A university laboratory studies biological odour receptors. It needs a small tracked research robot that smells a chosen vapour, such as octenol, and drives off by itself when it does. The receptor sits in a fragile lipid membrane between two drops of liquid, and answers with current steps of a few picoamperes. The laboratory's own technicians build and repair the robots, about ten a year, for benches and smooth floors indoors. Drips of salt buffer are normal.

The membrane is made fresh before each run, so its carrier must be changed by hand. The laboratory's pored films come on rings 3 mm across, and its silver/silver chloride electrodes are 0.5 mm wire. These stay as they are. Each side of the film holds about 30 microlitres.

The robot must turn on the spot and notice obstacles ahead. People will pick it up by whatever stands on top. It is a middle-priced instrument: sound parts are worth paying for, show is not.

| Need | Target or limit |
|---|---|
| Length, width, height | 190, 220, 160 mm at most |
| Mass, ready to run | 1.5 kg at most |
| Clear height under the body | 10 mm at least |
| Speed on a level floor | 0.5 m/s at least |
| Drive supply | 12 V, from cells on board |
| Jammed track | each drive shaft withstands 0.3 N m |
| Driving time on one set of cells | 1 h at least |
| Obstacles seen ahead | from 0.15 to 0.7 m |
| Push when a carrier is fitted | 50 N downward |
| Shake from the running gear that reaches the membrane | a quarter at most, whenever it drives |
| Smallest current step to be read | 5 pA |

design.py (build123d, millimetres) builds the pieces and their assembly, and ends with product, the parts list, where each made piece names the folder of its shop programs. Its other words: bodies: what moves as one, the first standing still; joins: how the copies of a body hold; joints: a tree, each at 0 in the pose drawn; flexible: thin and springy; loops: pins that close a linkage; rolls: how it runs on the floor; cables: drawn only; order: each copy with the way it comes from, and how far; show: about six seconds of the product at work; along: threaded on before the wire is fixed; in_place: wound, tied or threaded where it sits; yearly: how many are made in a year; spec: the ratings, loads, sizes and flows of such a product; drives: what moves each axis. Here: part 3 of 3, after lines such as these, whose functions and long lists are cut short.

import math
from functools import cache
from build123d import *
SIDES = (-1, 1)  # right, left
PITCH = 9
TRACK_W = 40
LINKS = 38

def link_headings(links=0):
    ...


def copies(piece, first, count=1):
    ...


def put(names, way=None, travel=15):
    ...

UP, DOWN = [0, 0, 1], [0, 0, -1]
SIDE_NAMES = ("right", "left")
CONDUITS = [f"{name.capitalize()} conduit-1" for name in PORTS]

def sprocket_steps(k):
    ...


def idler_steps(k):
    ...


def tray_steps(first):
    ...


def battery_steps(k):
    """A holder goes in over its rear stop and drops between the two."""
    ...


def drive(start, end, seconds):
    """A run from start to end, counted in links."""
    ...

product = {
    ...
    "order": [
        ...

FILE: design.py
        *[step for k, side in enumerate(SIDES) for step in (
            {"group": f"motor {k + 1}", "steps": [put([f"Gearmotor-{k + 1}", f"Motor shaft-{k + 1}"]), put([f"Motor capacitor-{k + 1}"], [0, -side, 0])]},
            {"put": [f"@motor {k + 1}"], "path": [[0, -side * 14, 0], [0, 0, -70]]}, put(copies("Motor screw", 3 * k + 1, 3), [0, side, 0]))],
        {"group": "controller", "steps": [
            put(["Controller floor-1"]),
            {"group": "drive board", "steps": [put(["Drive board-1"]), put(copies("Power plug", 1, 4) + ["Range plug-1"], UP)]}, put(["@drive board"], UP, 25),
            *[{"put": [name], "in_place": "threaded"} for name in CONDUITS], {"put": copies("Cable tie", 1, 3), "in_place": "tied"},
            {"group": "case", "steps": [
                put(["Controller case-1"]), put(copies("Case insert", 1, 4), DOWN), put(["Light pipe-1"], UP, 25), put(["Range sensor-1"], [1, 0, 0]),
                {"put": copies("Range screw", 1, 2), "from": [-1, 0, 0], "travel": 55}, put(copies("Range washer", 1, 2), [1, 0, 0]), put(copies("Range nut", 1, 2), [1, 0, 0])]},
            put(["@case"], UP, 30), put(["Front tray-1"], DOWN, 35), put(copies("Case screw", 1, 4), DOWN)]},
        put(["@controller"], [1, 0, 0], 50), *tray_steps(1),
        put(["Toggle switch-1"], DOWN, 25), put(["Toggle nut-1"], UP, 20),
        put(["Rear tray-1"], DOWN, 50), *tray_steps(5),
        put(copies("Motor plug", 1, 2), DOWN), put(["Pack fuse-1"], DOWN, 25), {"put": [*copies("Plug tie", 1, 2), "Fuse tie-1"], "in_place": "tied"},
        *[step for k in range(4) for step in idler_steps(k)],
        *[step for k in range(2) for step in sprocket_steps(k)],
        *battery_steps(0), *battery_steps(1),
        {"put": ["Battery strap-1"], "in_place": "wound"},
        # The tracks are pinned on the bench, and only the closing pin goes in on the robot
        *[put([f"Track link-{n + 1}", f"Track link-{n + 1 + LINKS}"], [math.sin(math.radians(way)), 0, -math.cos(math.radians(way))], 12) for n, way in enumerate(link_headings())],
        *[put(copies("Track pin", k * LINKS + 1, LINKS), [0, side, 0], TRACK_W + 2) for k, side in enumerate(SIDES)],
        {"group": "chip", "steps": [put(["Chip-1"]), put(copies("Electrode", 1, 2), DOWN),
                                    {"group": "separator", "steps": [put(["Separator-1"]), put(["Pore film-1"], [0, -1, 0], 5)]}, put(["@separator"], UP)]},
        put(["@chip"], UP), put(["Hydrogel-1"], UP), put(["Droplet-1"], UP),
    ],
    "show": [{"move": {"roll": 0}, "seconds": 0.8}, *drive(0, 24, 3), {"move": {"roll": 24 * PITCH}, "seconds": 0.5}, *drive(24, 12, 1.7)],
    "spec": {"grams": 1200, "volts": 12,
             "loads": [*[{"joint": f"{side} drive", "newton_metres": 0.3} for side in SIDE_NAMES], {"on": "Chip-1", "newtons": 50, "way": DOWN}]},
}
